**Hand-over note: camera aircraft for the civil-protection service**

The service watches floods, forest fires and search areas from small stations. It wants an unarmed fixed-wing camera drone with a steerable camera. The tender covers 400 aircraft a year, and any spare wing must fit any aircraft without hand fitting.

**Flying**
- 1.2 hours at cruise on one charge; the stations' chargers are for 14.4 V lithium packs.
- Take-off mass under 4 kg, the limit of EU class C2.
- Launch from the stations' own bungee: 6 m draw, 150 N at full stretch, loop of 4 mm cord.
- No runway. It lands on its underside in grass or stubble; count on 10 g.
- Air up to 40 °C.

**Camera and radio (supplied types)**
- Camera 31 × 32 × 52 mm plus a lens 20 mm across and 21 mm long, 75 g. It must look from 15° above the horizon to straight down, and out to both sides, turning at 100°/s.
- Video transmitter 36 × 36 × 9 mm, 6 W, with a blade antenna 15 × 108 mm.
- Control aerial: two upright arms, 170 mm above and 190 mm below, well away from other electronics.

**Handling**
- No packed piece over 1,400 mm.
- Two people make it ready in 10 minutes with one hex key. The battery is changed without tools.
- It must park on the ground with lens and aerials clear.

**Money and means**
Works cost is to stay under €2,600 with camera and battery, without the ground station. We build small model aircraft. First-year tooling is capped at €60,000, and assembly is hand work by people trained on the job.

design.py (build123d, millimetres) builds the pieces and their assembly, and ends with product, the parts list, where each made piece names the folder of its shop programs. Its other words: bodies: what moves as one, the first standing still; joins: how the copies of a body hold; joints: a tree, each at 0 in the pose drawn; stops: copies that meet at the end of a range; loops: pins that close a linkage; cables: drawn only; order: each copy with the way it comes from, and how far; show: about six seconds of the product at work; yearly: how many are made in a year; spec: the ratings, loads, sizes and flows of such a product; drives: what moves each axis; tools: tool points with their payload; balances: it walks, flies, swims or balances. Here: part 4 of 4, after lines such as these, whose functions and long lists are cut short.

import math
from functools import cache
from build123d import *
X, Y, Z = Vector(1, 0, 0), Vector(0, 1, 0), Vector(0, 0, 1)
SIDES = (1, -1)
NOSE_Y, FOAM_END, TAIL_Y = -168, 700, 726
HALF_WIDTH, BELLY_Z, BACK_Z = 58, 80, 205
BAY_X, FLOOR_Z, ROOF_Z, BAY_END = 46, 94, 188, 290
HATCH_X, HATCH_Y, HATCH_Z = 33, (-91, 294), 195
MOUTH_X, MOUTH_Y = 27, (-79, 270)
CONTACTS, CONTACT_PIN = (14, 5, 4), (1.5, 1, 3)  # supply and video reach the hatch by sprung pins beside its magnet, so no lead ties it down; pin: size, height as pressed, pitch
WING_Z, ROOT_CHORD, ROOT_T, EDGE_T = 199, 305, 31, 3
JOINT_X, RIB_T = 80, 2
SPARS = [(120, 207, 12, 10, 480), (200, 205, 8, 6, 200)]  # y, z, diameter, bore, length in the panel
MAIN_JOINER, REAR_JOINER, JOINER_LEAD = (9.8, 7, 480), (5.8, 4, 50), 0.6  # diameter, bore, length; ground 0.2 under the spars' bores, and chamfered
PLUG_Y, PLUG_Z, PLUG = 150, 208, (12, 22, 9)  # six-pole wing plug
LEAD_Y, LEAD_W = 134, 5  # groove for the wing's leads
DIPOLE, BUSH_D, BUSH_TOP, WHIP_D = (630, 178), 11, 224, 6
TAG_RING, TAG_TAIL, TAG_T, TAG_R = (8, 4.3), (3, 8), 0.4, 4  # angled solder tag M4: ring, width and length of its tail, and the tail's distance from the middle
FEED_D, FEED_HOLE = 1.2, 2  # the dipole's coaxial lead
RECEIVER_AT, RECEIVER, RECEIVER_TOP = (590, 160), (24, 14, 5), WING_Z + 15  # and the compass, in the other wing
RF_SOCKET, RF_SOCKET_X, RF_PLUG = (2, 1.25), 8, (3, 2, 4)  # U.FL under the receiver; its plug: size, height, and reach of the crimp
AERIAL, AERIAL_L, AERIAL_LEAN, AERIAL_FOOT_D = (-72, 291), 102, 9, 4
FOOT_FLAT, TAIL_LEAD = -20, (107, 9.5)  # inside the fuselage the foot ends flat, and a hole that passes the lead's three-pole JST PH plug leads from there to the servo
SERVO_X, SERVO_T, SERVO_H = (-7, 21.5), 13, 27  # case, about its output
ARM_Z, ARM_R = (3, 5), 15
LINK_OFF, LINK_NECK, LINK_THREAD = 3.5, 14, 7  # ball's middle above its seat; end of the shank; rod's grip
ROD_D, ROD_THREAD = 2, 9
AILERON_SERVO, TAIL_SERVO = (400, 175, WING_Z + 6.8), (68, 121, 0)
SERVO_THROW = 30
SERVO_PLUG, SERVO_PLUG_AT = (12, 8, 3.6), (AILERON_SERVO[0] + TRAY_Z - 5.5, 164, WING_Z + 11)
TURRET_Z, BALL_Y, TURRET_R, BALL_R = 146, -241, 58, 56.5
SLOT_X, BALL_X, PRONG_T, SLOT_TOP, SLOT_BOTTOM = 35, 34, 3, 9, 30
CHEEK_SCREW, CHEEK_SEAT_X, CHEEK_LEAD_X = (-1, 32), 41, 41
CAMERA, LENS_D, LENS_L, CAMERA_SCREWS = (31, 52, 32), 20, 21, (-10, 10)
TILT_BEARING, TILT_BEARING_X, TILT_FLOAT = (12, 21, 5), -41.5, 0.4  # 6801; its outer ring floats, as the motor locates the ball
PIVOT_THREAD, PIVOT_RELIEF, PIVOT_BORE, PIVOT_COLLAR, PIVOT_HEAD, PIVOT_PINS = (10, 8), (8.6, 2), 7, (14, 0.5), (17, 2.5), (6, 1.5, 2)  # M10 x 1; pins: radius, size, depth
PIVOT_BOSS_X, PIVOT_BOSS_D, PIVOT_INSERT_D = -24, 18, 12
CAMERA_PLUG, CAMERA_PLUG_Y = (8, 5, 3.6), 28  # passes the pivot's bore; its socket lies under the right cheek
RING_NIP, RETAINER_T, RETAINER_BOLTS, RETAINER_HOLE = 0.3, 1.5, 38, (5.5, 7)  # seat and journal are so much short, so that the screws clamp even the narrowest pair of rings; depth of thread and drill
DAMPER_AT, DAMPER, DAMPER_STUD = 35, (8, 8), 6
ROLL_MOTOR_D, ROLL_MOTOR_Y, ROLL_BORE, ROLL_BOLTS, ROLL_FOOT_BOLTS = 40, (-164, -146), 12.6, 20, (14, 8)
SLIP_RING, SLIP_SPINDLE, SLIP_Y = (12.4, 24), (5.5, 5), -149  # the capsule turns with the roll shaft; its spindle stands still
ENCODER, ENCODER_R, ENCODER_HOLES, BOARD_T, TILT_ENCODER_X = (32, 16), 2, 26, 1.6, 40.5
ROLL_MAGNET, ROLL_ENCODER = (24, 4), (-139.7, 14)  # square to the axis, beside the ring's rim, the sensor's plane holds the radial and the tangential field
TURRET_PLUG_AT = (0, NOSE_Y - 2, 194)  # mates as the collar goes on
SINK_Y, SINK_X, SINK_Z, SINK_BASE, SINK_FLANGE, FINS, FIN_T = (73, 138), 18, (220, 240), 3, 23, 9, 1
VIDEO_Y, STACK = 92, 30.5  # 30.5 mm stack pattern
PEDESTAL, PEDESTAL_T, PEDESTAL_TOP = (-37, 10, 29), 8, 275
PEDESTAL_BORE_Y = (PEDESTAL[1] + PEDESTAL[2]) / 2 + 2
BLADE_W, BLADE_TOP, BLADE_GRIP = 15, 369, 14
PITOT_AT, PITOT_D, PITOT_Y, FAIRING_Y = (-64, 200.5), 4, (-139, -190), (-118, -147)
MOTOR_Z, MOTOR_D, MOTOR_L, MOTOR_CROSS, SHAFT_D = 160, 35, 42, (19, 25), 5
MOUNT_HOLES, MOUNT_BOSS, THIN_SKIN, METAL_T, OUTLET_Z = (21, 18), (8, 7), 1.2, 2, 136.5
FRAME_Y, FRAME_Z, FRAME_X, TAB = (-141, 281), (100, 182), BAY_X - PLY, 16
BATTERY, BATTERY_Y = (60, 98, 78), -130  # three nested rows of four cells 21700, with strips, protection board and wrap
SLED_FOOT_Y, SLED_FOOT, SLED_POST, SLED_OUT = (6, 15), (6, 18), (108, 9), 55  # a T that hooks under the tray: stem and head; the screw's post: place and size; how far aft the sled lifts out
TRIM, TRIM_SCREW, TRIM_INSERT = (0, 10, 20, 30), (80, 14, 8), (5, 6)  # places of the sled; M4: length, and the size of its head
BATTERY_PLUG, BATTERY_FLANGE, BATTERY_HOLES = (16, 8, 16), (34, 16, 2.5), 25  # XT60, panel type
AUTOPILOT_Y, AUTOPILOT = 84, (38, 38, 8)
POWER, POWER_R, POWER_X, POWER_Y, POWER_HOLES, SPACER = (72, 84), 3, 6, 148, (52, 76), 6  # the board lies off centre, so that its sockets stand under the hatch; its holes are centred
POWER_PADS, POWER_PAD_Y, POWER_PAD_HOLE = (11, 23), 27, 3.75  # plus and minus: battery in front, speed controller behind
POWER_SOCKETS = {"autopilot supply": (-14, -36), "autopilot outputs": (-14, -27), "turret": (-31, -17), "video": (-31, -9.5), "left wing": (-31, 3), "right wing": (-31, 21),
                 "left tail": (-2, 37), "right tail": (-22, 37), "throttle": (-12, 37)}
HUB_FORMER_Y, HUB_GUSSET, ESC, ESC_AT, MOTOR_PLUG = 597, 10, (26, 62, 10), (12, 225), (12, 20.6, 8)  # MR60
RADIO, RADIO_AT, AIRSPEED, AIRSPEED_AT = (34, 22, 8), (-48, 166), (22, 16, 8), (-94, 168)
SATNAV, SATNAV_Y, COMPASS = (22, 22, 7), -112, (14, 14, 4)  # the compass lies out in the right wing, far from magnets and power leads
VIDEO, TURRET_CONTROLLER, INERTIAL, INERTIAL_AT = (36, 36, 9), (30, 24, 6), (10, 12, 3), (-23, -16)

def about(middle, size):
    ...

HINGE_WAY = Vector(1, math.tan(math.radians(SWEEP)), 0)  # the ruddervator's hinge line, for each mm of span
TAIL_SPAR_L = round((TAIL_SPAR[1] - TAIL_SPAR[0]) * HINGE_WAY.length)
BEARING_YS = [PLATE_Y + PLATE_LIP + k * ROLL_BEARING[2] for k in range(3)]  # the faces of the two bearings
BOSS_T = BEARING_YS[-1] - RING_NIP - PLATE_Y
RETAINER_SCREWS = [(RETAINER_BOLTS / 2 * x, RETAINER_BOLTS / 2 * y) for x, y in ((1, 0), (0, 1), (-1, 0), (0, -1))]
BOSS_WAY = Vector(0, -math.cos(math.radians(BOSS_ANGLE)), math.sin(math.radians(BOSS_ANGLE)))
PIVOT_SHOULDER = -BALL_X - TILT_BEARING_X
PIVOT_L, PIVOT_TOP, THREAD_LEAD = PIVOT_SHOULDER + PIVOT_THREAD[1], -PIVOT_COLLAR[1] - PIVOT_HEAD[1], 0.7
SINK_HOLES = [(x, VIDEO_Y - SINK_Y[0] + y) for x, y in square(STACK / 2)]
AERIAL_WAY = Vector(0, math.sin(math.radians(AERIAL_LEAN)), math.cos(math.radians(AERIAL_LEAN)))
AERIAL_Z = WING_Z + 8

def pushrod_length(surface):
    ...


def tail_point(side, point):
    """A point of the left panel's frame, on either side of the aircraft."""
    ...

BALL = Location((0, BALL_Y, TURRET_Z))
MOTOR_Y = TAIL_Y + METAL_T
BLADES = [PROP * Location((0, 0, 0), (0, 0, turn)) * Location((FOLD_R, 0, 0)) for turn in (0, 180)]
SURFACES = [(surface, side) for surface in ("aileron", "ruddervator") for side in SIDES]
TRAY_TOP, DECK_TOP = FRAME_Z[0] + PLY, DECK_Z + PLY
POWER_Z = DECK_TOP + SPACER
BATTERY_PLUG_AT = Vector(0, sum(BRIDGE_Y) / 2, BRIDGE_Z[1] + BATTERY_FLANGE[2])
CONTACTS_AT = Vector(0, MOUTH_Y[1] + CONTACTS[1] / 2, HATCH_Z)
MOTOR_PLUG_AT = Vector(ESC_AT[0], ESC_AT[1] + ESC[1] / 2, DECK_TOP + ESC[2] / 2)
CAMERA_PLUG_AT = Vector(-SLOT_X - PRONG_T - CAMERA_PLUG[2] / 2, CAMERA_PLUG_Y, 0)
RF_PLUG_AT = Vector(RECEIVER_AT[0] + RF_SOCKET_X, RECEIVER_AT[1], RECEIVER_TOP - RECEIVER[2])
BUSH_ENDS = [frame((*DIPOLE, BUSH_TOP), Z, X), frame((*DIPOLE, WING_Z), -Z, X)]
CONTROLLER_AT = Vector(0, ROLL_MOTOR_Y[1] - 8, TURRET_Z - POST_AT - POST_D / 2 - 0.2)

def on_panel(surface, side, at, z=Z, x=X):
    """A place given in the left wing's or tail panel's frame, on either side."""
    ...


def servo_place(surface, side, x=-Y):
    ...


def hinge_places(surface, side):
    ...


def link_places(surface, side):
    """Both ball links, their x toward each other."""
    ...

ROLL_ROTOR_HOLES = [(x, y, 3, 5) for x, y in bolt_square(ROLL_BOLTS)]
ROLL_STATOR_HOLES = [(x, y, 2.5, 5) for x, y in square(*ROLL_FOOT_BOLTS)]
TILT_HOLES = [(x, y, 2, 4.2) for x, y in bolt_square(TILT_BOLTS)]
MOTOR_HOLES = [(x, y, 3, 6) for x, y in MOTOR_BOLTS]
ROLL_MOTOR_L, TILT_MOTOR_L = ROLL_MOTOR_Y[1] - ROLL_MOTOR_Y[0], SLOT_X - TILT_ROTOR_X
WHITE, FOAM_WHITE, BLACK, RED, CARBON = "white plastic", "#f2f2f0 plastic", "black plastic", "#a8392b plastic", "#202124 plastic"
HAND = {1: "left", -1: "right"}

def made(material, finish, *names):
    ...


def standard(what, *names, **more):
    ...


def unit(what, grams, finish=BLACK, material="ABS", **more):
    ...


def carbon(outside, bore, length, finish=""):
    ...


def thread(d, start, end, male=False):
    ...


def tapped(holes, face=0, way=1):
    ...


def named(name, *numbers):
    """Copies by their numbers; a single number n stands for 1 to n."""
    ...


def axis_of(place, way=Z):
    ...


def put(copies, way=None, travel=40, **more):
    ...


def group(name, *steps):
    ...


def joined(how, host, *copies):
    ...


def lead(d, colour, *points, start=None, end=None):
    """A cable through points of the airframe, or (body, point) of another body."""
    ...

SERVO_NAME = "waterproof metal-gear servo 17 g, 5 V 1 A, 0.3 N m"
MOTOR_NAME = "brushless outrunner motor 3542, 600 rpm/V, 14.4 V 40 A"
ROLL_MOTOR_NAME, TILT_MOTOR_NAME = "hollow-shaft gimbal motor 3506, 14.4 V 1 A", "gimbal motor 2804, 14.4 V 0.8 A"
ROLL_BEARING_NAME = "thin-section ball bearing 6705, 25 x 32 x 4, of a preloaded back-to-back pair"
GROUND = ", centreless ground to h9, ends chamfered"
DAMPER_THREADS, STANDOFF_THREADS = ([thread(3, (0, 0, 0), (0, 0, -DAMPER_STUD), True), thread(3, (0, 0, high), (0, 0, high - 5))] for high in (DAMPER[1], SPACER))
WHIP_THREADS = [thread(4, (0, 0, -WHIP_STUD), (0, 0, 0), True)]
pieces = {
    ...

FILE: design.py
    **made("plywood", "plywood", "Frame side", "Battery tray", "Avionics deck", "Former", "Hatch tongue", "Hatch rib"),
    **made("PA12", WHITE, "Nose frame", "Tail hub", "Motor mount", "Centre rib left", "Centre rib right", "Root rib left", "Root rib right", "Scoop", "Pitot fairing",
           "Pedestal", "Air hood", "Dipole bush", "Servo tray", "Collar", "Yoke", "Cheek left", "Cheek right", "Ball front", "Ball rear", "Roll cage", "Camera cradle",
           "Battery sled", "Trim rail", "Socket bridge", "Servo frame", "Launch hook"),
    **made("PA12", "dark grey plastic", "Control horn", "Aerial foot", "Hatch knob"),
    **made("PA12", RED, "Pitot cover"),
    **made("PETG", WHITE, "Stand"),
    **made("PET", WHITE, "Belly strip", "Keel strip", "Servo cover", "Receiver cover"),
    **made("aluminium 6061-T6", "aluminium", "Bearing plate", "Roll shaft", "Roll spacer", "Tilt pivot"),
    **made("aluminium 5052-H32", "aluminium", "Motor plate", "Bearing retainer"),
    **made("aluminium 6063-T6", "black anodised aluminium", "Heat sink"),
    **made("brass C360", "brass", "Counterweight"),
    **made("stainless steel 304", "stainless steel", "Aileron pushrod", "Tail pushrod"),
    **made("FR4", "green", "Power board", "Encoder board"),
    **standard("INSERT M3x4", "Nose insert", "Mount insert", "Wing insert", "Collar insert", "Cage insert", "Socket insert"),
    **standard("INSERT M4x6", "Trim insert"),
    **standard("INSERT M4x8", "Whip insert"),
    **standard("ISO2338 3x20", "Roll dowel"),
    **standard("TAPPING 2.2x6.5", "Servo screw", "Cover screw", "Frame screw", "Encoder screw", "Cheek screw", "Stop screw", "Shell screw"),
    **standard("TAPPING 2.2x9.5", "Cradle screw"),
    **standard("ISO7380 M3x6", "Damper screw", "Board screw", "Cage screw", "Socket screw"),
    **standard("ISO7380 M3x6", "Collar screw", finish="blackened steel"),
    **standard("ISO7380 M3x12", "Autopilot screw"),
    **standard("ISO7380 M3x22", "Yoke screw"),
    **standard("ISO7380 M2.5x6", "Roll motor screw"),
    **standard("ISO7045 M2x6", "Tilt stator screw", "Tilt rotor screw", "Camera screw", "Retainer screw"),
    **standard("ISO4762 M2x10", "Link screw"),
    **standard("ISO4762 M2x12", "Transmitter screw"),
    **standard("ISO4762 M3x6", "Mount screw", "Motor screw"),
    **standard("ISO4762 M3x8", "Wing screw"),
    **standard("ISO4762 M3x20", "Blade bolt"),
    **standard("ISO4032 M2", "Lock nut"),
    **standard("ISO10511 M2", "Link nut"),
    **standard("ISO10511 M3", "Blade nut", "Deck nut"),
    **standard("MAGNET 12x3", "Main magnet"),
    **standard("MAGNET 10x2", "Rear magnet"),
    **standard("ORING 4x1.5", "Cover ring"),
    **standard("BEARING 6801", "Tilt bearing outer", "Tilt bearing inner"),
    "Roll bearing outer": unit(ROLL_BEARING_NAME, 3.8, "steel", "bearing steel 100Cr6"),
    "Roll bearing inner": unit(ROLL_BEARING_NAME, 3.3, "steel", "bearing steel 100Cr6"),
    "Main sleeve": carbon(*SPARS[0][2:4], 2 * JOINT_X),
    "Main spar": carbon(*SPARS[0][2:]),
    "Rear spar": carbon(*SPARS[1][2:]),
    "Main joiner": carbon(*MAIN_JOINER, GROUND),
    "Rear joiner": carbon(*REAR_JOINER, GROUND),
    "Tail spar": carbon(6, 4, TAIL_SPAR_L),
    "Wing socket": unit("keyed six-pole socket, 10 A", 2, "green plastic", "PA6"),
    "Wing plug": unit("keyed six-pole plug, 10 A", 2, "green plastic", "PA6"),
    "Turret socket": unit("keyed six-pole socket, 10 A", 2, "green plastic", "PA6"),
    "Turret plug": unit("keyed six-pole plug, 10 A", 2, "green plastic", "PA6"),
    "Camera socket": unit("keyed eight-pole micro socket 5 x 3.6, 1 A", 0.3, BLACK, "PA6"),
    "Camera plug": unit("keyed eight-pole micro plug 5 x 3.6, 1 A", 0.3, BLACK, "PA6"),
    "Servo socket": unit("keyed three-pole servo socket, 3 A", 0.6, BLACK, "PA6"),
    "Servo plug": unit("keyed three-pole servo plug, 3 A", 0.6, BLACK, "PA6"),
    "Motor plug": unit("MR60 three-pole plug, 60 A", 4, "yellow plastic", "PA6"),
    "Hatch contact": unit("four-pole block of sprung contact pins, 2 A", 0.8, BLACK, "PA6"),
    "Hatch contact pad": unit("four-pole block of gilded contact pads, 2 A", 0.6, BLACK, "PA6"),
    "Battery socket": unit("XT60 panel socket, 60 A", 5, "yellow plastic", "PA6"),
    "Battery plug": unit("XT60 plug, 60 A", 4, "yellow plastic", "PA6"),
    "Battery": unit("lithium-ion battery pack 4S3P 21700, 14.4 V 15 Ah 42 A, with 60 A fuse, protection and thermistor", 900, "blue plastic"),
    "Battery strap": unit("rubber-faced hook-and-loop strap 16 x 350", 5, "black fabric", "fabric"),
    "Pull loop": unit("webbing loop 16 x 65", 1, "#a8392b fabric", "fabric"),
    "Trim screw": unit("thumb screw M4 x 80 with knurled plastic head", 9, BLACK, "stainless steel 304", threads=[thread(4, (0, 0, -TRIM_SCREW[0]), (0, 0, 20 - TRIM_SCREW[0]), True)]),
    "Board standoff": unit("nylon standoff 5.5 x 6, M3 stud and socket", 0.2, WHITE, "PA6", threads=STANDOFF_THREADS),
    "Autopilot damper": unit("vibration mount 8 x 8, M3 stud and socket", 1.5, "blue rubber", "silicone", threads=DAMPER_THREADS),
    "Turret damper": unit("vibration mount 8 x 8, M3 stud and socket", 1.5, "blue rubber", "silicone", threads=DAMPER_THREADS),
    "Cage damper": unit("vibration mount 8 x 8, M3 stud and socket", 1.5, "blue rubber", "silicone", threads=DAMPER_THREADS),
    "Pivot insert": unit("heat-set insert M10 x 1, 12 x 8", 2.4, "brass", "brass C360", threads=[thread(PIVOT_THREAD[0], (0, 0, 0), (0, 0, -PIVOT_THREAD[1]))]),
    "Flight controller": unit("flight controller with inertial sensor and barometer, 5 V 2 W, 30.5 mm holes", 18),
    "Telemetry radio": unit("telemetry radio 5 V 1 W", 12),
    "Airspeed sensor": unit("airspeed sensor, differential pressure, 5 V 0.02 W", 4),
    "Satellite receiver": unit("satellite receiver with patch antenna, 5 V 0.2 W", 10),
    "Compass": unit("compass sensor with CAN bus, 5 V 0.2 W", 2),
    "Control receiver": unit("radio control receiver with U.FL socket, 5 V 0.5 W", 3),
    "Aerial plug": unit("U.FL plug, crimped on its coaxial lead", 0.1, "brass", "phosphor bronze"),
    "Solder tag": unit("angled solder tag M4, tinned brass 0.4", 0.2, "nickel", "brass C260"),
    "Video transmitter": unit("video transmitter 14.4 V 6 W, 30.5 mm holes", 22, "aluminium", "aluminium 6061-T6"),
    "Speed controller": unit("brushless speed controller with brake and MR60 socket, 14.4 V 60 A", 55, "red plastic"),
    "Turret controller": unit("two-axis gimbal controller 14.4 V 1.5 A", 7, "blue plastic"),
    "Inertial sensor": unit("inertial sensor 3.3 V 0.02 W", 1, "blue plastic"),
    "Camera": unit("zoom camera module 14.4 V 2.5 W", 75, threads=tapped([(0, y, 2, 5) for y in CAMERA_SCREWS], -CAMERA[2] / 2)),
    "Window": unit("coated glass window 24 x 1.5", 1.7, "#0c0d10 glass", "glass"),
    "Blade antenna": unit("blade antenna 15 x 108", 6, "#46504c plastic", "FR4"),
    "Rod aerial": unit("rod aerial 100 mm with lead", 4, "#2c2c2c plastic"),
    "Upper whip": unit("whip antenna 170 mm with coil-spring foot and M4 stud", 9, "#85706c plastic", "PVC", threads=WHIP_THREADS),
    "Lower whip": unit("whip antenna 190 mm with coil-spring foot and M4 stud", 9, "#85706c plastic", "PVC", threads=WHIP_THREADS),
    "Whip sleeve": unit("heat-shrink boot 8 x 38", 1, "#c8452f plastic", "PVC"),
    "Pitot tube": unit("pitot-static tube 4 x 50", 3, "stainless steel", "stainless steel 304"),
    "Key ring": unit("split key ring 30 x 1.6", 2, "stainless steel", "stainless steel 304"),
    "Streamer": unit("warning lanyard, webbing 13 x 170", 3, "#a8392b fabric", "fabric"),
    "Servo": unit(SERVO_NAME, 15.5, "#3a3d3c plastic", "PA6"),
    "Servo arm": unit(SERVO_NAME, 1.5, WHITE, "PA6"),
    "Hinge fork": unit("pinned hinge point 2.5 x 24", 0.1, WHITE, "PA6"),
    "Hinge eye": unit("pinned hinge point 2.5 x 24", 0.1, WHITE, "PA6"),
    "Link ball": unit("ball link M2, 4.8 mm ball", 0.4, "brass", "brass C360"),
    "Link socket": unit("ball link M2, 4.8 mm ball", 0.2, "grey plastic", "PA6", threads=[thread(2, (LINK_NECK, 0, 0), (LINK_NECK - LINK_THREAD - 1.5, 0, 0))]),
    "Motor stator": unit(MOTOR_NAME, 80, "black anodised aluminium", "aluminium 6061-T6", threads=tapped(MOTOR_HOLES)),
    "Motor rotor": unit(MOTOR_NAME, 60, "dark grey paint", "steel C45"),
    "Roll stator": unit(ROLL_MOTOR_NAME, 36, "black anodised aluminium", "aluminium 6061-T6", threads=tapped(ROLL_STATOR_HOLES)),
    "Roll rotor": unit(ROLL_MOTOR_NAME, 28, "dark grey paint", "aluminium 6061-T6", threads=tapped(ROLL_ROTOR_HOLES, ROLL_MOTOR_L, -1)),
    "Tilt stator": unit(TILT_MOTOR_NAME, 22, "black anodised aluminium", "aluminium 6061-T6", threads=tapped(TILT_HOLES)),
    "Tilt rotor": unit(TILT_MOTOR_NAME, 18, "dark grey paint", "aluminium 6061-T6", threads=tapped(TILT_HOLES, TILT_MOTOR_L, -1)),
    "Roll magnet ring": unit("diametric neodymium magnet ring 24 x 15 x 4", 8.3, "nickel", "magnet"),
    "Tilt magnet": unit("diametric encoder magnet 6 x 3", 0.6, "nickel", "magnet"),
    "Slip ring": unit("capsule slip ring, 18 wires, 1.5 A", 7),
    "Slip rotor": unit("capsule slip ring, 18 wires, 1.5 A", 2),
    "Prop collet": unit("propeller collet clamp 5 mm to M8", 6, "aluminium", "aluminium 6061-T6", threads=[thread(8, (0, 0, 13), (0, 0, 2), True)]),
    "Prop hub": unit("folding propeller hub 42 mm", 13, "black anodised aluminium", "aluminium 6061-T6"),
    "Spinner nut": unit("spinner nut M8", 4, "black anodised aluminium", "aluminium 6061-T6", threads=[thread(8, (0, 0, 0), (0, 0, 11))]),
    "Prop blade": unit("folding propeller blade 12.5 x 7.5", 10, "#555a58 plastic", "PA6-GF30"),
}
for name, surface in (("Aileron pushrod", "aileron"), ("Tail pushrod", "ruddervator")):
    length = pushrod_length(surface)
    pieces[name]["threads"] = [thread(ROD_D, (0, 0, end), (0, 0, abs(end - ROD_THREAD)), True) for end in (0, length)]
pieces["Tilt pivot"]["threads"] = [thread(PIVOT_THREAD[0], (0, 0, PIVOT_L), (0, 0, PIVOT_SHOULDER + PIVOT_RELIEF[1]), True)]
pieces["Bearing plate"]["threads"] = tapped([(x, y, 2, RETAINER_HOLE[0]) for x, y in RETAINER_SCREWS], BOSS_T, -1)
pieces["Heat sink"]["threads"] = tapped([(x, y, 2, SINK_BASE) for x, y in SINK_HOLES])

bodies = {
    "airframe": ["Fuselage left-1"],
    "yoke": ["Yoke-1", "Cheek left-1", "Cheek right-1", "Roll shaft-1", "Roll rotor-1", *named("Roll bearing inner", 2), "Roll spacer-1", "Roll magnet ring-1", "Slip ring-1", "Tilt stator-1", "Tilt bearing outer-1",
             "Roll dowel-1", "Camera socket-1", "Camera plug-1", "Encoder board-2", *named("Encoder screw", 3, 4), *named("Yoke screw", 4), *named("Cheek screw", 2), *named("Tilt stator screw", 4)],
    "ball": ["Camera cradle-1", "Camera-1", "Inertial sensor-1", "Ball front-1", "Ball rear-1", "Window-1", "Stop screw-1", "Tilt rotor-1", "Tilt magnet-1", "Tilt pivot-1", "Tilt bearing inner-1",
             "Pivot insert-1", "Counterweight-1", *named("Tilt rotor screw", 4), *named("Camera screw", 2), *named("Cradle screw", 2), *named("Shell screw", 2)],
    "propeller": ["Motor rotor-1", "Prop collet-1", "Prop hub-1", "Spinner nut-1", *named("Blade bolt", 2), *named("Blade nut", 2)],
    "blade 1": ["Prop blade-1"],
    "blade 2": ["Prop blade-2"],
}
joints = [
    {"name": "turret roll", "type": "hinge", "on": "airframe", "moves": "yoke", "at": [0, BEARING_YS[1], TURRET_Z], "axis": Y, "range": [-180, 180]},
    {"name": "turret tilt", "type": "hinge", "on": "yoke", "moves": "ball", "at": BALL.position, "axis": X, "range": [-20, 110]},
    {"name": "propeller", "type": "hinge", "on": "airframe", "moves": "propeller", "at": [0, MOTOR_Y + MOTOR_L / 2, MOTOR_Z], "axis": Y},
    *({"name": f"blade {k} fold", "type": "hinge", "on": "propeller", "moves": f"blade {k}", "at": place.position, "axis": axis_of(place, -Y), "range": [0, 90], "holds_by": "load"}  # spin opens them, the airstream folds them
      for k, place in enumerate(BLADES, 1)),
]
stops = [{"joint": f"blade {k} fold", "at": end, "between": [f"Prop blade-{k}", "Prop hub-1"]} for k in (1, 2) for end in (0, 90)]
drives = [
    {"joint": "turret roll", "by": ["Roll stator-1", "Roll rotor-1"], "rated": 0.06, "peak": 0.1, "speed": 120},
    {"joint": "turret tilt", "by": ["Tilt stator-1", "Tilt rotor-1"], "rated": 0.035, "peak": 0.06, "speed": 120},
    {"joint": "propeller", "by": ["Motor stator-1", "Motor rotor-1"], "rated": 0.4, "peak": 0.6, "speed": 45000},
]
# Machine screws in metal or in inserts are set with threadlocker, which is not listed
joins = [
    *joined("glue", "Fuselage left-1", "Fuselage right-1", "Frame side-1", "Nose frame-1", "Tail hub-1", "Motor mount-1", "Belly strip-1", "Keel strip-1", "Launch hook-1", "Main sleeve-1", "Centre rib left-1",
            "Wing socket-1", "Scoop-1", "Satellite receiver-1", "Hatch contact pad-1", "Tail left-1", "Main magnet-1", *named("Rear magnet", 2)),
    *joined("glue", "Fuselage right-1", "Frame side-2", "Nose frame-1", "Tail hub-1", "Motor mount-1", "Belly strip-2", "Keel strip-1", "Launch hook-1", "Main sleeve-1", "Centre rib right-1",
            "Wing socket-2", "Scoop-1", "Aerial foot-1", "Pitot fairing-1", "Tail right-1"),
    *(join for side in named("Frame side", 2) for join in joined("glue", side, "Battery tray-1", "Avionics deck-1", "Former-1", "Socket bridge-1")),
    ["Trim rail-1", "Battery tray-1", "glue"],
    *joined("glue", "Frame side-2", "Telemetry radio-1", "Airspeed sensor-1"),  # these and the other cased units sit on foam tape, and peel off
    ["Speed controller-1", "Avionics deck-1", "glue"],
    *joined("glue", "Tail hub-1", *named("Tail spar", 2)),
    *joined("glue", "Main hatch-1", "Hatch tongue-1", *named("Hatch rib", 2), "Pedestal-1", "Heat sink-1", "Air hood-1", "Main magnet-2", "Hatch contact-1"),
    *joined("glue", "Rear hatch-1", "Hatch knob-1", *named("Rear magnet", 3, 4)),
    ["Main magnet-2", "Main magnet-1", "magnet"], ["Rear magnet-3", "Rear magnet-1", "magnet"], ["Rear magnet-4", "Rear magnet-2", "magnet"],
    *joined("press", "Nose frame-1", *named("Nose insert", 4)),  # all inserts are knurled and melted in
    *joined("press", "Motor mount-1", *named("Mount insert", 4)),
    *joined("press", "Collar-1", *named("Collar insert", 4)),
    *joined("press", "Trim rail-1", *named("Trim insert", 4)),
    *joined("press", "Socket bridge-1", *named("Socket insert", 2)),
    *joined("press", "Dipole bush-1", *named("Whip insert", 2)),
    *joined("glue", "Wing left-1", "Control receiver-1", "Dipole bush-1"), ["Compass-1", "Wing right-1", "glue"],
    ["Receiver cover-1", "Wing skin left-1", "glue"], ["Receiver cover-2", "Wing skin right-1", "glue"],  # taped at their rims
    ["Whip sleeve-1", "Upper whip-1", "glue"], ["Whip sleeve-2", "Lower whip-1", "glue"],  # shrunk on, with an adhesive lining
    ["Main joiner-1", "Main spar-1", "glue"], ["Rear joiner-1", "Rear spar-1", "glue"], ["Rear joiner-2", "Rear spar-2", "glue"],
    *joined("glue", "Dipole bush-1", *named("Solder tag", 2)),  # their tails are potted in the groove, and stay when an arm is unscrewed
    ["Blade antenna-1", "Pedestal-1", "glue"], ["Rod aerial-1", "Aerial foot-1", "glue"], ["Pitot tube-1", "Pitot fairing-1", "glue"],
    *joined("press", "Cover ring-1", "Pitot cover-1", "Pitot tube-1"),  # the O-ring holds the cover by friction, and it is pulled off before flight
    ["Key ring-1", "Pitot cover-1", "linked"], ["Streamer-1", "Key ring-1", "linked"],
    ["Battery plug-1", "Battery socket-1", "press"], ["Motor plug-1", "Speed controller-1", "press"], ["Aerial plug-1", "Control receiver-1", "press"],  # plugs are held by their sprung contacts, and pulled by hand
    *(join for held in ("Battery-1", "Battery sled-1") for join in joined("tie", held, *named("Battery strap", 2))),  # drawn tight through their buckles and closed by hook and loop
    ["Pull loop-1", "Battery strap-2", "sew"],
    *joined("clamp", "Stand-1", "Fuselage left-1", "Fuselage right-1"),  # no screw: the foam is pushed down between the posts, and lifted out for flight
    ["Prop collet-1", "Motor rotor-1", "clamp"],
    *joined("press", "Roll shaft-1", *named("Roll bearing inner", 2)),
    ["Roll magnet ring-1", "Roll rotor-1", "glue"], ["Turret controller-1", "Roll cage-1", "glue"],
    ["Roll dowel-1", "Roll shaft-1", "press"], *joined("press", "Roll cage-1", *named("Cage insert", 4)),
    ["Slip ring-1", "Roll rotor-1", "glue"], ["Slip rotor-1", "Roll cage-1", "glue"],  # the spindle sits in a bead of silicone that only keeps it from turning
    ["Turret plug-1", "Collar-1", "glue"], ["Turret socket-1", "Nose frame-1", "glue"],
    ["Camera socket-1", "Yoke-1", "glue"], ["Camera plug-1", "Camera socket-1", "press"],
    ["Tilt bearing inner-1", "Tilt pivot-1", "press"], ["Tilt magnet-1", "Tilt rotor-1", "glue"],
    ["Pivot insert-1", "Camera cradle-1", "press"], ["Inertial sensor-1", "Camera cradle-1", "glue"],
    ["Window-1", "Ball front-1", "glue"], ["Counterweight-1", "Ball rear-1", "glue"],
]
loops, panels = [], []
for k, (surface, side) in enumerate(SURFACES, 1):
    hand, on_wing = HAND[side], surface == "aileron"
    name, flap, panel = f"{hand} {surface}", f"{surface.capitalize()} {hand}-1", f"{'Wing' if on_wing else 'Tail'} {hand}-1"
    n, hinges, (inner, outer) = 1 + (side < 0), range(3 * k - 2, 3 * k + 1), (2 * k - 1, 2 * k)
    wire = f"{'Aileron' if on_wing else 'Tail'} pushrod-{n}"
    servo, line, links = servo_place(surface, side), hinge_places(surface, side)[1], link_places(surface, side)
    out, down = axis_of(servo), axis_of(on_panel(surface, side, (0, 0, 0)), -Z)
    bodies[name] = [flap, f"Control horn-{k}", *named("Hinge eye", *hinges), f"Link ball-{outer}", f"Link screw-{outer}", f"Link nut-{outer}"]
    bodies[f"{name} arm"] = [f"Servo arm-{k}", f"Link ball-{inner}", f"Link screw-{inner}", f"Link nut-{inner}"]
    bodies[f"{name} rod"] = [wire, *named("Link socket", inner, outer), *named("Lock nut", inner, outer)]
    joints += [
        {"name": f"{name} servo", "type": "hinge", "on": "airframe", "moves": f"{name} arm", "at": servo.position + out * sum(ARM_Z) / 2, "axis": out * side, "range": [-SERVO_THROW, SERVO_THROW]},
        {"name": name, "type": "hinge", "on": "airframe", "moves": name, "at": line.position, "axis": axis_of(line) * side},
        {"name": f"{name} link", "type": "hinge" if on_wing else "ball", "on": f"{name} arm", "moves": f"{name} rod", "at": links[0].position, "axis": out * side},
    ]
    loops.append({"between": [f"{name} rod", name], "at": links[1].position, "axis": out * side, **({} if on_wing else {"type": "ball"})})
    drives.append({"joint": f"{name} servo", "by": [f"Servo-{k}", f"Servo arm-{k}"], "rated": 0.15, "peak": 0.3, "speed": 460})
    joins += joined("glue", panel, *named("Hinge fork", *hinges)) + joined("glue", flap, f"Control horn-{k}", *named("Hinge eye", *hinges))
    aft, along = axis_of(line, X), axis_of(links[0], X)
    linkage = [
        group(f"{name} rod", put(wire), put(f"Lock nut-{inner}", -along, 12), put(f"Lock nut-{outer}", along, 12),
              put([f"Link socket-{inner}", f"Link ball-{inner}"], -along, 12), put([f"Link socket-{outer}", f"Link ball-{outer}"], along, 12)),
        *(put([f"Hinge fork-{h}", f"Hinge eye-{h}"], aft, 20) for h in hinges), put(flap, aft, 20), put(f"Control horn-{k}", down, 10),
        put(f"@{name} rod", out, 10), put(named("Link screw", inner, outer), out, 15), put(named("Link nut", inner, outer), -out, 4),
    ]
    if on_wing:
        joins += joined("glue", panel, f"Root rib {hand}-1", f"Main spar-{n}", f"Rear spar-{n}", f"Wing skin {hand}-1", f"Wing plug-{n}", f"Servo frame-{n}", f"Servo socket-{n}")
        joins += [[f"Wing insert-{n}", f"Centre rib {hand}-1", "press"], [f"Servo plug-{n}", f"Servo socket-{n}", "press"]]
        dipole = [group("dipole bush", put("Dipole bush-1"), put("Whip insert-1", Z, 12), put("Whip insert-2", -Z, 12), put("Solder tag-1", X, 10), put("Solder tag-2", X, 10)), put("@dipole bush", Z, 30)]
        whips = [group("upper arm", put("Upper whip-1"), put("Whip sleeve-1", -Z, 50)), put("@upper arm", Z, 12),
                 group("lower arm", put("Lower whip-1"), put("Whip sleeve-2", Z, 50)), put("@lower arm", -Z, 12)]
        panels.append(group(
            f"{hand} wing", put(panel), put([f"Main spar-{n}", f"Rear spar-{n}"], -Z, 20), put(f"Root rib {hand}-1", -out, 40), put(f"Wing plug-{n}", -out, 20),
            put(f"Rear joiner-{n}", -out, 50), *[put("Main joiner-1", -out, 260), *dipole] * (side > 0),
            put([f"Servo frame-{n}", f"Servo socket-{n}", "Control receiver-1" if side > 0 else "Compass-1"], -Z, 20), *[put("Aerial plug-1", -Z, 15)] * (side > 0),
            put(f"Wing skin {hand}-1", -Z, 15), put(f"Receiver cover-{n}", -Z, 5),
            group(f"{name} servo", put(f"Servo tray-{n}"), put([f"Servo-{k}", f"Servo arm-{k}"], out, 30), put(named("Servo screw", inner, outer), out, 12),
                  put(f"Servo cover-{n}", -Z, 15), put(named("Cover screw", inner, outer), -Z, 12)),
            put(f"Servo plug-{n}", path=[[0, 8, 0], [0, 0, -20]]), put(f"@{name} servo", -Z, 20), put(named("Frame screw", *range(4 * n - 3, 4 * n + 1)), -Z, 12), *linkage, *whips * (side > 0)))
    else:
        joins += [[f"Servo-{k}", panel, "glue"], [panel, f"Tail spar-{n}", "overmould"]]  # the servo sits in hot melt, and is pushed out to be changed
        panels.append(group(f"{hand} tail", put(f"Tail spar-{n}"), put(panel, axis_of(line) * side, 200), put([f"Servo-{k}", f"Servo arm-{k}"], down, 25), *linkage))

order = [
    group("trim rail", put("Trim rail-1"), put(named("Trim insert", 4), Z, 10)),
    group("bridge", put("Socket bridge-1"), put(named("Socket insert", 2), Z, 8), put("Battery socket-1", Z, 15), put(named("Socket screw", 2), Z, 10)),
    group("frame", put("Frame side-1"), put(["Battery tray-1", "Avionics deck-1"], -X, 10), put("Former-1", -X, 10), put("@bridge", -X, 10), put("Frame side-2", -X, 10), put("@trim rail", -Z, 10),
          put(named("Board standoff", 4), Z, 70), put("Power board-1", Z, 70), put(named("Board screw", 4), Z, 70), put(named("Autopilot damper", 4), Z, 70), put(named("Deck nut", 8), -Z, 30),
          put("Flight controller-1", Z, 70), put(named("Autopilot screw", 4), Z, 70), put(["Telemetry radio-1", "Airspeed sensor-1", "Speed controller-1"], Z, 55)),
    group("nose", put("Nose frame-1"), put(named("Nose insert", 1, 2), X, 8), put(named("Nose insert", 3, 4), -X, 8), put("Turret socket-1", -Y, 20)),
    group("mount", put("Motor mount-1"), put(named("Mount insert", 4), Y, 8)),
    *(group(f"{hand} rib", put(f"Centre rib {hand}-1"), put(f"Wing insert-{n}", -Z, 12)) for n, hand in enumerate(HAND.values(), 1)),
    group("fuselage", put("Fuselage left-1"), put("Satellite receiver-1", -Z, 20), put("@frame", -X, 100), put(["Tail hub-1", "Launch hook-1"], -X, 60), put("Fuselage right-1", -X, 70),
          put("@nose", -Y, 20), put("@mount", Y, 20), put("Main sleeve-1", X, 170), put("@left rib", X, 25), put("@right rib", -X, 25),
          put("Wing socket-1", X, 20), put("Wing socket-2", -X, 20), put(["Main magnet-1", "Hatch contact pad-1", *named("Rear magnet", 2)], Z, 20), put([*named("Belly strip", 2), "Keel strip-1"], -Z, 5),
          put(["Scoop-1", "Aerial foot-1"], Z, 20), put("Rod aerial-1", AERIAL_WAY, 10), put("Pitot fairing-1", Z - X, 20), put("Pitot tube-1", -Y, 15)),
    *panels,
    group("roll motor", put(["Roll stator-1", "Roll rotor-1"]), put("Roll magnet ring-1", Y, 10), put(["Slip ring-1", "Slip rotor-1"], -Y, 30)),
    group("roll drive", put("Roll cage-1"), put(named("Cage insert", 4), -Y, 8), put(named("Cage damper", 4), -Y, 10), put("@roll motor", -Y, 40), put(named("Roll motor screw", 4), Y, 12),
          put("Encoder board-1", Y, 10), put(named("Encoder screw", 2), Y, 12), put("Turret controller-1", -Z, 10)),
    group("roll shaft", put("Roll shaft-1"), put("Roll dowel-1", Y, 20)),
    group("roll unit", put("Bearing plate-1"), *(put([f"Roll bearing outer-{k}", f"Roll bearing inner-{k}"], Y, 15) for k in (1, 2)), put("Bearing retainer-1", Y, 10), put(named("Retainer screw", 4), Y, 10),
          put("@roll shaft", -Y, 20), put("Roll spacer-1", Y, 10), put("@roll drive", Y, 15), put(named("Cage screw", 4), -Y, 15)),
    group("ball rear", put("Ball rear-1"), put("Counterweight-1", path=[[8, 0, 0], [0, -30, 0]])),
    group("pivot", put("Tilt pivot-1"), put(["Tilt bearing outer-1", "Tilt bearing inner-1"], X, 20)),
    group("ball", put("Camera cradle-1"), put("Pivot insert-1", -X, 12), put(["Tilt stator-1", "Tilt rotor-1"], X, 10), put(named("Tilt rotor screw", 4), -X, 12), put("Inertial sensor-1", Z, 40), put("Camera-1", Y, 70),
          put(named("Camera screw", 2), -Z, 12), put("Ball front-1", -Y, 70), put(named("Cradle screw", 2), Y, 45), put("Window-1", -Y, 10), put("Stop screw-1", BOSS_WAY, 12),
          put("@ball rear", Y, 30), put(named("Shell screw", 2), Y, 35)),
    group("turret", put("Collar-1"), put(named("Collar insert", 4), Y, 25), put("Turret plug-1", Y, 20), put(named("Turret damper", 4), Y, 30), put("@roll unit", Y, 25), put(named("Damper screw", 4), Y, 40),
          put("Yoke-1", -Y, 30), put(named("Yoke screw", 4), -Y, 30), put("@ball", -Y, 110),
          put(named("Tilt stator screw", 4), X, 12), put("@pivot", -X, 25), put("Tilt magnet-1", X, 10), put("Encoder board-2", X, 10), put(named("Encoder screw", 3, 4), X, 12),
          put("Camera socket-1", -X, 10), put("Camera plug-1", path=[[0, -5, 0], [-12, 0, 0]]), put("Cheek left-1", X, 25), put("Cheek right-1", -X, 25), put("Cheek screw-1", X, 20), put("Cheek screw-2", -X, 20)),
    group("motor", put("Motor plate-1"), put(["Motor stator-1", "Motor rotor-1"], Y, 10), put(named("Motor screw", 4), -Y, 12)),
    group("propeller", put("Prop hub-1"), put(named("Prop blade", 2), Y, 20),
          *(put(f"Blade {part}-{k}", axis_of(place, Y * way), 25) for k, place in enumerate(BLADES, 1) for part, way in (("bolt", 1), ("nut", -1)))),
    group("main hatch", put("Main hatch-1"), put(["Heat sink-1", "Hatch tongue-1", *named("Hatch rib", 2), "Main magnet-2", "Hatch contact-1"], -Z, 50), put("Video transmitter-1", -Z, 30), put(named("Transmitter screw", 4), -Z, 35),
          put(["Pedestal-1", "Air hood-1"], Z, 30), put("Blade antenna-1", Z, 20)),
    group("rear hatch", put("Rear hatch-1"), put(named("Rear magnet", 3, 4), -Z, 10), put("Hatch knob-1", Z, 12)),
    group("pitot cover", put("Pitot cover-1"), put("Cover ring-1", Y, 5)),
    group("battery", put("Battery sled-1"), put("Battery-1", Z, 30), *(put(strap, in_place="threaded") for strap in named("Battery strap", 2)), put("Pull loop-1", Z, 10)),
    put("Stand-1"), put("@fuselage", Z, 100),
    *(put(f"@{HAND[s]} tail", axis_of(on_panel("ruddervator", s, (0, 0, 0), HINGE_WAY, Z)), 70) for s in SIDES),
    put("@turret", -Y, 50), put(named("Collar screw", 1, 2), X, 12), put(named("Collar screw", 3, 4), -X, 12),
    put("@motor", Y, 10), put(named("Mount screw", 4), Y, 12), put("Motor plug-1", path=[[0, 8, 0], [0, 0, 12], [0, -30, 0], [0, 0, 70]]),
    put("@left wing", X, 420), put("@right wing", -X, 340), put(named("Wing screw", 2), -Z, 15),
    put("Prop collet-1", Y, 20), put("@propeller", Y, 25), put("Spinner nut-1", Y, 15),  # before the battery, so that the motor is dead
    put("@battery", path=[[0, SLED_OUT, 0], [0, 0, 140]]), put("Trim screw-1", Z, 90), put("Battery plug-1", Z, 80),
    put("@main hatch", turn={"at": [0, HATCH_Y[0], BACK_Z], "axis": X, "angle": 6}, path=[[0, 13, 0], [0, 0, 60]]), put("@rear hatch", Z, 20),
    put("@pitot cover", -Y, 50), put("Key ring-1", in_place="threaded"), put("Streamer-1", in_place="threaded"),
]

AUTOPILOT_TOP = DECK_TOP + DAMPER[1] + AUTOPILOT[2]
POWER_TOP = POWER_Z + BOARD_T
ESC_Y, ESC_TOP = about(ESC_AT[1], ESC[1]), DECK_TOP + ESC[2]
SOCKET_Y, PLUG_END_Y, SPINDLE_Y = TURRET_PLUG_AT[1] + PLUG[0], TURRET_PLUG_AT[1] - PLUG[0], SLIP_Y + SLIP_SPINDLE[1]
CONTROLLER_Y, CONTROLLER_Z = CONTROLLER_AT.Y + TURRET_CONTROLLER[1] / 2, CONTROLLER_AT.Z - TURRET_CONTROLLER[2] / 2
FEED_Z, PADS_Z = (WING_Z + BUSH_TOP) / 2, HATCH_Z - CONTACTS[2] / 2
FEED_END = Vector(DIPOLE[0] + TAG_R, DIPOLE[1], FEED_Z)
WIRE, PLUS, MINUS, COAX, HOSE = "#c9772a plastic", "red rubber", "black rubber", "#8a6a4a plastic", "clear"


def socket_at(name, above=0):
    x, y = POWER_SOCKETS[name]
    return Vector(POWER_X + x, POWER_Y + y, POWER_TOP + above)


def to_autopilot(x, y, d, *points):
    """A lead that ends in a socket on top of the flight controller."""
    return lead(d, WIRE, *points, (x, AUTOPILOT_Y + y, AUTOPILOT_TOP), end=-Z)


def to_board(name, d, *points):
    """A lead that ends in a socket of the power board."""
    return lead(d, WIRE, *points, socket_at(name), end=-Z)


def in_wing(side, d, *points, end):
    """A lead from the wing's plug, through points of the left wing."""
    return lead(d, WIRE, *((side * x, y, z) for x, y, z in points), start=X * side, end=Vector(side * end.X, end.Y, end.Z))


def in_yoke(*points):
    return [("yoke", BALL.position + p) for p in points]

# Supply rails:
#   14.4 V from the battery, fused at 60 A in the pack -> XT60 plug, which is the main isolator -> shunt on the power board -> speed controller (60 A) -> MR60 plug -> propeller motor (40 A at the most)
#   14.4 V filtered, fused at 3 A, from the power board -> hatch contacts -> video transmitter
#   the same -> turret plug -> turret controller -> roll motor and encoder, and through the slip ring tilt motor and encoder, and by the camera plug the camera and inertial sensor
#   5 V 5 A, from the power board's servo converter -> four servos (1 A each, stalled), control receiver and compass, by the wing plugs and the tail leads
#   5 V 2 A, from the power board's second converter -> flight controller -> telemetry radio, satellite receiver, airspeed sensor
# The flight controller's outputs pass through the power board to the servos and the speed controller; disarming stops and brakes the motor. No axis has a mechanical brake.
# Video goes from the camera by slip ring, turret plug and hatch contacts to the transmitter; the compass's bus comes in by the right wing's plug.
# The battery has a silicone cable of 4 mm (12 AWG) for each core, and the propeller motor, whose three phases share the current, one of 3.5 mm (14 AWG). Every other lead is drawn as one cable, and has its cores for supply, ground and signals inside
cables = [
    *(cable for x, pad, colour in zip((-4, 4), POWER_PADS, (PLUS, MINUS)) for cable in (
        lead(4, colour, (x + 18, BATTERY_Y + BATTERY[1], 174), (x + 17, -5, 178), (x + 8, 22, 191), (x + 1, BATTERY_PLUG_AT.Y - 13, 195.5), BATTERY_PLUG_AT + (x, 0, BATTERY_PLUG[2]), start=Y, end=-Z),
        lead(4, colour, BATTERY_PLUG_AT + (x, 0, -12), (x + 4, BATTERY_PLUG_AT.Y + 14, 138), (POWER_X + pad - 2, POWER_Y - POWER_PAD_Y - 16, 137), (POWER_X + pad, POWER_Y - POWER_PAD_Y, POWER_Z), start=-Z, end=Z),
        lead(4, colour, (POWER_X + pad, POWER_Y + POWER_PAD_Y, POWER_TOP), ((POWER_X + pad + ESC_AT[0] + x) / 2 + 1, POWER_Y + POWER_PAD_Y + 13, ESC_TOP + 13), (ESC_AT[0] + x + 2, ESC_Y[0] + 7, ESC_TOP), start=Z, end=-Z))),
    *(lead(3.5, colour, MOTOR_PLUG_AT + (1.3 * x, MOTOR_PLUG[0], 0), (1.2 * x + 11, 295, 150), (x + 4, 370, 122), (x, 450, 117), (x, 560, 124), (x, HUB_FORMER_Y, 128), (x, 685, 138), (x, 704, 137.3),
            (x, TAIL_Y - 3, OUTLET_Z - 1), (x, MOTOR_Y + 5, MOTOR_Z - MOTOR_D / 2 + 0.4), start=Y, end=Y + Z * 1.5)
      for x, colour in ((-4.5, PLUS), (0, "yellow rubber"), (4.5, MINUS))),
    to_board("throttle", 1.5, (ESC_AT[0] - ESC[0] / 2, ESC_Y[0] + 14, ESC_TOP - 4), (-9, ESC_Y[0] + 10, ESC_TOP + 2), socket_at("throttle", 14) + (-1, 8, 0)),
    to_autopilot(-6, 11, 2.5, socket_at("autopilot supply"), socket_at("autopilot supply", 10), (-7, AUTOPILOT_Y + 19.5, 176)),
    to_autopilot(2, 11, 2.5, socket_at("autopilot outputs"), socket_at("autopilot outputs", 13), (-2, AUTOPILOT_Y + 23, 181)),
    *(cable for s in SIDES for cable in (
        to_board(f"{HAND[s]} wing", 3, (s * (JOINT_X - PLUG[0]), PLUG_Y + 3, PLUG_Z), (s * 47, PLUG_Y + 3, PLUG_Z - 0.5), (s * 37, PLUG_Y + 3, 198),
                 *([(28, PLUG_Y + 2, 184), (-12, PLUG_Y + 1, 181)] if s > 0 else [(-33, PLUG_Y + 8, 183)]), socket_at(f"{HAND[s]} wing", 11)),
        in_wing(s, 2.6, (JOINT_X + PLUG[0], PLUG_Y - 3, PLUG_Z - 2), (99.5, 141, 203), (106, LEAD_Y + 0.8, 202.6), (125, LEAD_Y + 0.8, 202.6), (340, LEAD_Y + 0.8, 202.6), (357, LEAD_Y + 0.6, 202.6),
                (364.5, 137, 203.5), (367, 143.5, 207.5), Vector(SERVO_PLUG_AT) - Y * SERVO_PLUG[0], end=Y),
        in_wing(s, 2.4, (JOINT_X + PLUG[0], PLUG_Y - 7, PLUG_Z - 2), (99, 139, 205.6), (106, LEAD_Y - 0.3, 205.5), (112, LEAD_Y - 0.8, 205.5), (125, LEAD_Y - 0.8, 205.5), (530, LEAD_Y - 0.8, 205), (552, LEAD_Y - 0.8, 205), (562, LEAD_Y, 205), (568, 141, 207), (569, 152, 210),
                (RECEIVER_AT[0] - (RECEIVER if s > 0 else COMPASS)[0] / 2, RECEIVER_AT[1], RECEIVER_TOP - 2), end=X),
        lead(1.2, WIRE, *((s * x, y, z) for x, y, z in (Vector(SERVO_PLUG_AT) + Y * SERVO_PLUG[0], (365.5, 183, 209.5), (364.5, 187, 205.5), (363.5, 182, 202), (363.5, 168, 202.5), (367, 162, 204.5),
                                                        (AILERON_SERVO[0] - SERVO_H, 161, AILERON_SERVO[2]))), start=Y, end=X * s),  # a flat lead, with a loop to let the servo down
        to_board(f"{HAND[s]} tail", 2.6, *(tail_point(s, (x, TAIL_LEAD[0] - ahead, 0)) for x, ahead in ((TAIL_SERVO[0] - SERVO_H, 0), (10, 0), (-10, 0), (-22, 0.5), (-32, 10))), (s * 24, 520, 166), (s * 26, 450, 162), (s * 18 - 6, 280, 172),
                 socket_at(f"{HAND[s]} tail", 18) + (-1, 40, 0), socket_at(f"{HAND[s]} tail", 15) + Y * 8))),
    to_autopilot(-11, 4, 1.5, (PLUG[0] - JOINT_X, PLUG_Y - 4, PLUG_Z), (-48, PLUG_Y - 4, PLUG_Z - 0.5), (-37, PLUG_Y - 4, 198), (-30, 139, 186), (-20, 100, 181)),
    lead(FEED_D, COAX, RF_PLUG_AT + (RF_PLUG[2], 0, -RF_PLUG[1] / 2), (608, 164, 208.5), (612, 174, 210), (618, DIPOLE[1], FEED_Z), (DIPOLE[0] - TAG_R, DIPOLE[1], FEED_Z), FEED_END, start=X, end=X),
    *(lead(0.6, COAX, FEED_END, (end * Location((TAG_R + TAG_T + 0.3, 0, 2 - TAG_TAIL[1]))).position, start=X + axis_of(end), end=axis_of(end)) for end in BUSH_ENDS),  # core and braid
    lead(2, COAX, (0, VIDEO_Y - VIDEO[1] / 2, 215), (0, 54, 205), (0, 31, 202), (0, PEDESTAL_BORE_Y, 211), (0, PEDESTAL_BORE_Y, 222), (0, PEDESTAL_BORE_Y, PEDESTAL_TOP - BLADE_GRIP), start=-Y),
    lead(1.2, COAX, (*AERIAL, AERIAL_Z - 2), (*AERIAL, 197), (AERIAL[0] + 7, AERIAL[1], 191), (-44, AERIAL[1], 186), (-38, 283, 184), (-40, 255, 178), (-41, 60, 175), (-41, -5, 172),
         (-40, RADIO_AT[0] + RADIO[0] / 2, RADIO_AT[1] + 4), start=-Z, end=-Y),
    to_autopilot(-11, -3, 2, (-40, RADIO_AT[0] + RADIO[0] / 2, RADIO_AT[1] - 4), (-39, 30, 167), (-33, 62, 173), (-19, 77, 176)),
    to_autopilot(-3, -12, 1.5, (-SATNAV[0] / 2, SATNAV_Y, ROOF_Z + 3), (-19, SATNAV_Y, 187.5), (-30, SATNAV_Y + 4, 185.5), (-37, -92, 184), (-37, 30, 183), (-29, 58, 181), (-11, 68, 177)),
    to_autopilot(-9, -9, 1.5, (4 - FRAME_X, AIRSPEED_AT[0] + AIRSPEED[0] / 2, AIRSPEED_AT[1] + 3), (-40, -74, 175), (-40, -62, 180), (-40, -20, 180), (-37, 42, 178), (-28, 64, 177), (-16, 73, 174)),
    *(lead(2, HOSE, (PITOT_AT[0] + 0.5 * k, PITOT_Y[0], PITOT_AT[1]), (-60, -132.5 + k, 198.5), (-52, -130 + 1.2 * k, 191), (-41, -129 + 1.2 * k, 184), (-37, -120, 178 + 1.2 * k),
           (-38, AIRSPEED_AT[0] - AIRSPEED[0] / 2, AIRSPEED_AT[1] + 3 * k), start=Y, end=Y) for k in (1, -1)),
    to_board("video", 2, (-3, MOUTH_Y[1], PADS_Z), (-4, 260, PADS_Z - 1), (-10, 225, 188), (-14, 165, 190), (-21, 143, 186), socket_at("video", 12)),
    lead(2, WIRE, CONTACTS_AT + (0, -CONTACTS[1] / 2, 2.5), (4, 261, 198), (18, 250, 199), (20, 228, 201.5), (20, 209, 208), (20, 195, 210.5), (20, 140, 215.5), (17, 122, 216.5), (12, VIDEO_Y + VIDEO[1] / 2, 215.5), start=-Y, end=-Y),
    to_board("turret", 2, (6, SOCKET_Y, 193), (8, -150, 189), (16, -146, 184), (32, -143, 180), (40, -132, 179), (41, -110, 178), (41, -80, 178), (41, 40, 177), (40, 70, 178), (28, 104, 186), (-12, 124, 185), socket_at("turret", 13)),
    to_autopilot(6, -12, 2, (1, SOCKET_Y, 193), (4, -148, 189), (14, -142.5, 185), (30, -138, 184), (37, -122, 182), (37, -100, 181.5), (37, 20, 180), (36, 42, 180), (27, 60, 179), (13, 68, 176)),
    lead(1.5, COAX, (-4, SOCKET_Y, 194), (0, -146, 190), (12, -139, 185.5), (29, -133, 186), (38, -115, 185.5), (39, -90, 185), (39, 200, 184), (37, 228, 184), (24, 250, 186), (6, 261, PADS_Z - 1), (3, MOUTH_Y[1], PADS_Z), start=Y, end=Y),
    lead(2.4, WIRE, (3, PLUG_END_Y, 194), (9, -190, 193), (17, -188, 187), (19, -177, 181), (27, -163, 177), (32, -159, 164), (32, -159, 128), (26, -159, CONTROLLER_Z + 0.5), (TURRET_CONTROLLER[0] / 2, -159, CONTROLLER_Z), start=-Y, end=-X),
    lead(1.5, COAX, (-1, SPINDLE_Y, TURRET_Z + 1), (-7, -137.5, 148), (-22, -137, 156), (-28, -144, 175), (-19, -161, 180), (-16, -177, 180), (-15, -187, 187), (-8, -189, 193), (-3, PLUG_END_Y, 194), start=Y, end=Y),
    lead(2.5, WIRE, (0, SPINDLE_Y, TURRET_Z), (-7, -137, 145), (-19, -136, 138), (-18, -135.5, 123), (-8, CONTROLLER_Y, CONTROLLER_Z), start=Y, end=X - Y),
    lead(1.8, WIRE, (17, ROLL_MOTOR_Y[1], TURRET_Z), (17, -141, TURRET_Z - 0.5), (17, -136, 138), (15, -136, 124), (10, CONTROLLER_Y, CONTROLLER_Z), start=Y, end=-Y),
    lead(2, WIRE, (0, ROLL_ENCODER[0] + BOARD_T + 1.5, TURRET_Z + ROLL_ENCODER[1] + 7), (4, -138.5, 174.5), (16, -145, 177), (28, -149, 174), (31, -150, 161), (32, -150, 128), (26, -150, CONTROLLER_Z + 0.5), (TURRET_CONTROLLER[0] / 2, -150, CONTROLLER_Z), start=Z, end=-X),
    lead(1.8, WIRE, *in_yoke((0.5, 68, 1), (2.4, 61.4, 1), (7, 59.3, 1), (13, 59.4, 1), (22, 60, 1), (33, 54.5, 1), (CHEEK_LEAD_X, 43, 1), (CHEEK_LEAD_X + 0.5, 30, 1), (41.5, 20, 1), (SLOT_X, 14, 0)), start=-Y, end=-X),
    lead(1.2, WIRE, *in_yoke((0.5, 68, -1), (2.4, 61.4, -1), (7, 59.3, -1), (13, 59.4, -1), (22, 60, -1), (33, 54.5, -1), (CHEEK_LEAD_X, 43, -1), (CHEEK_LEAD_X + 2, 30, -2), (44.5, 16, -2), (TILT_ENCODER_X + BOARD_T + 1.5, 7, 0)),
         start=-Y, end=-Y),
    lead(2, WIRE, *in_yoke((-1.5, 68, 0), (-3.4, 61.4, 0), (-8, 59.3, 0), (-14, 59.4, 0), (-22, 60, 0), (-33, 54.5, 0), (0.8 - CHEEK_LEAD_X, 43, 0), CAMERA_PLUG_AT + Y * CAMERA_PLUG[0]), start=-Y, end=-Y),
    lead(2, WIRE, *in_yoke(CAMERA_PLUG_AT - Y * CAMERA_PLUG[0], (-42, 15, 0), (-47, 12.6, 0), (-52, 10.8, 0), (-54, 6, 0), (-52, 1.4, 0), (-47.3, -0.3, 0), (TILT_BEARING_X, 0, 0)),
         ("ball", BALL.position + (PIVOT_BOSS_X, 0, 0)), ("ball", BALL.position + (-CAMERA[0] / 2, 0, 0)), start=-Y),
    lead(1, WIRE, *(("ball", BALL.position + p) for p in ((-CAMERA[0] / 2, -12, 2), (-21, -13, -3), (*INERTIAL_AT, INERTIAL[2] - CAMERA[2] / 2))), start=-X, end=-Z),
]


def surfaces(roll, pitch, yaw=0):
    """Servo angles for a turn of the stick."""
    return {"left aileron servo": roll, "right aileron servo": -roll, "left ruddervator servo": pitch + yaw, "right ruddervator servo": pitch - yaw}


product = {
    "name": "Fixed-wing reconnaissance drone",
    "yearly": 400,
    "pieces": pieces,
    "bodies": bodies,
    "joins": joins,
    "joints": joints,
    "loops": loops,
    "stops": stops,
    "drives": drives,
    "tools": [{"on": "Camera cradle-1", "at": BALL.position, "payload_kg": 0.08}],  # the camera, balanced where the turret's axes cross
    "balances": True,
    "cables": cables,
    "order": order,
    "show": [
        {"move": {"propeller": 720, **surfaces(0, -25), "turret tilt": 35}, "seconds": 1.2, "steady": True},
        {"move": {"propeller": 1800, **surfaces(28, 0, 22), "turret roll": -70, "turret tilt": 60}, "seconds": 1.4, "steady": True},
        {"move": {"propeller": 2880, **surfaces(-28, 0, -22), "turret roll": 110, "turret tilt": 50}, "seconds": 1.6, "steady": True},
        {"move": {"propeller": 3780, **surfaces(0, 25), "turret roll": 0, "turret tilt": 95}, "seconds": 1.2, "steady": True},
        {"move": {"propeller": 4320, **surfaces(0, 0), "turret tilt": 0}, "seconds": 1, "steady": True},
    ],
    "spec": {"grams": 3200, "size": [1590, 1110, 390], "volts": 14.4, "watts": 460, "run_hours": 1.3},  # estimates: 3 kg at take-off, and the stand; power at launch; hours at cruise
}
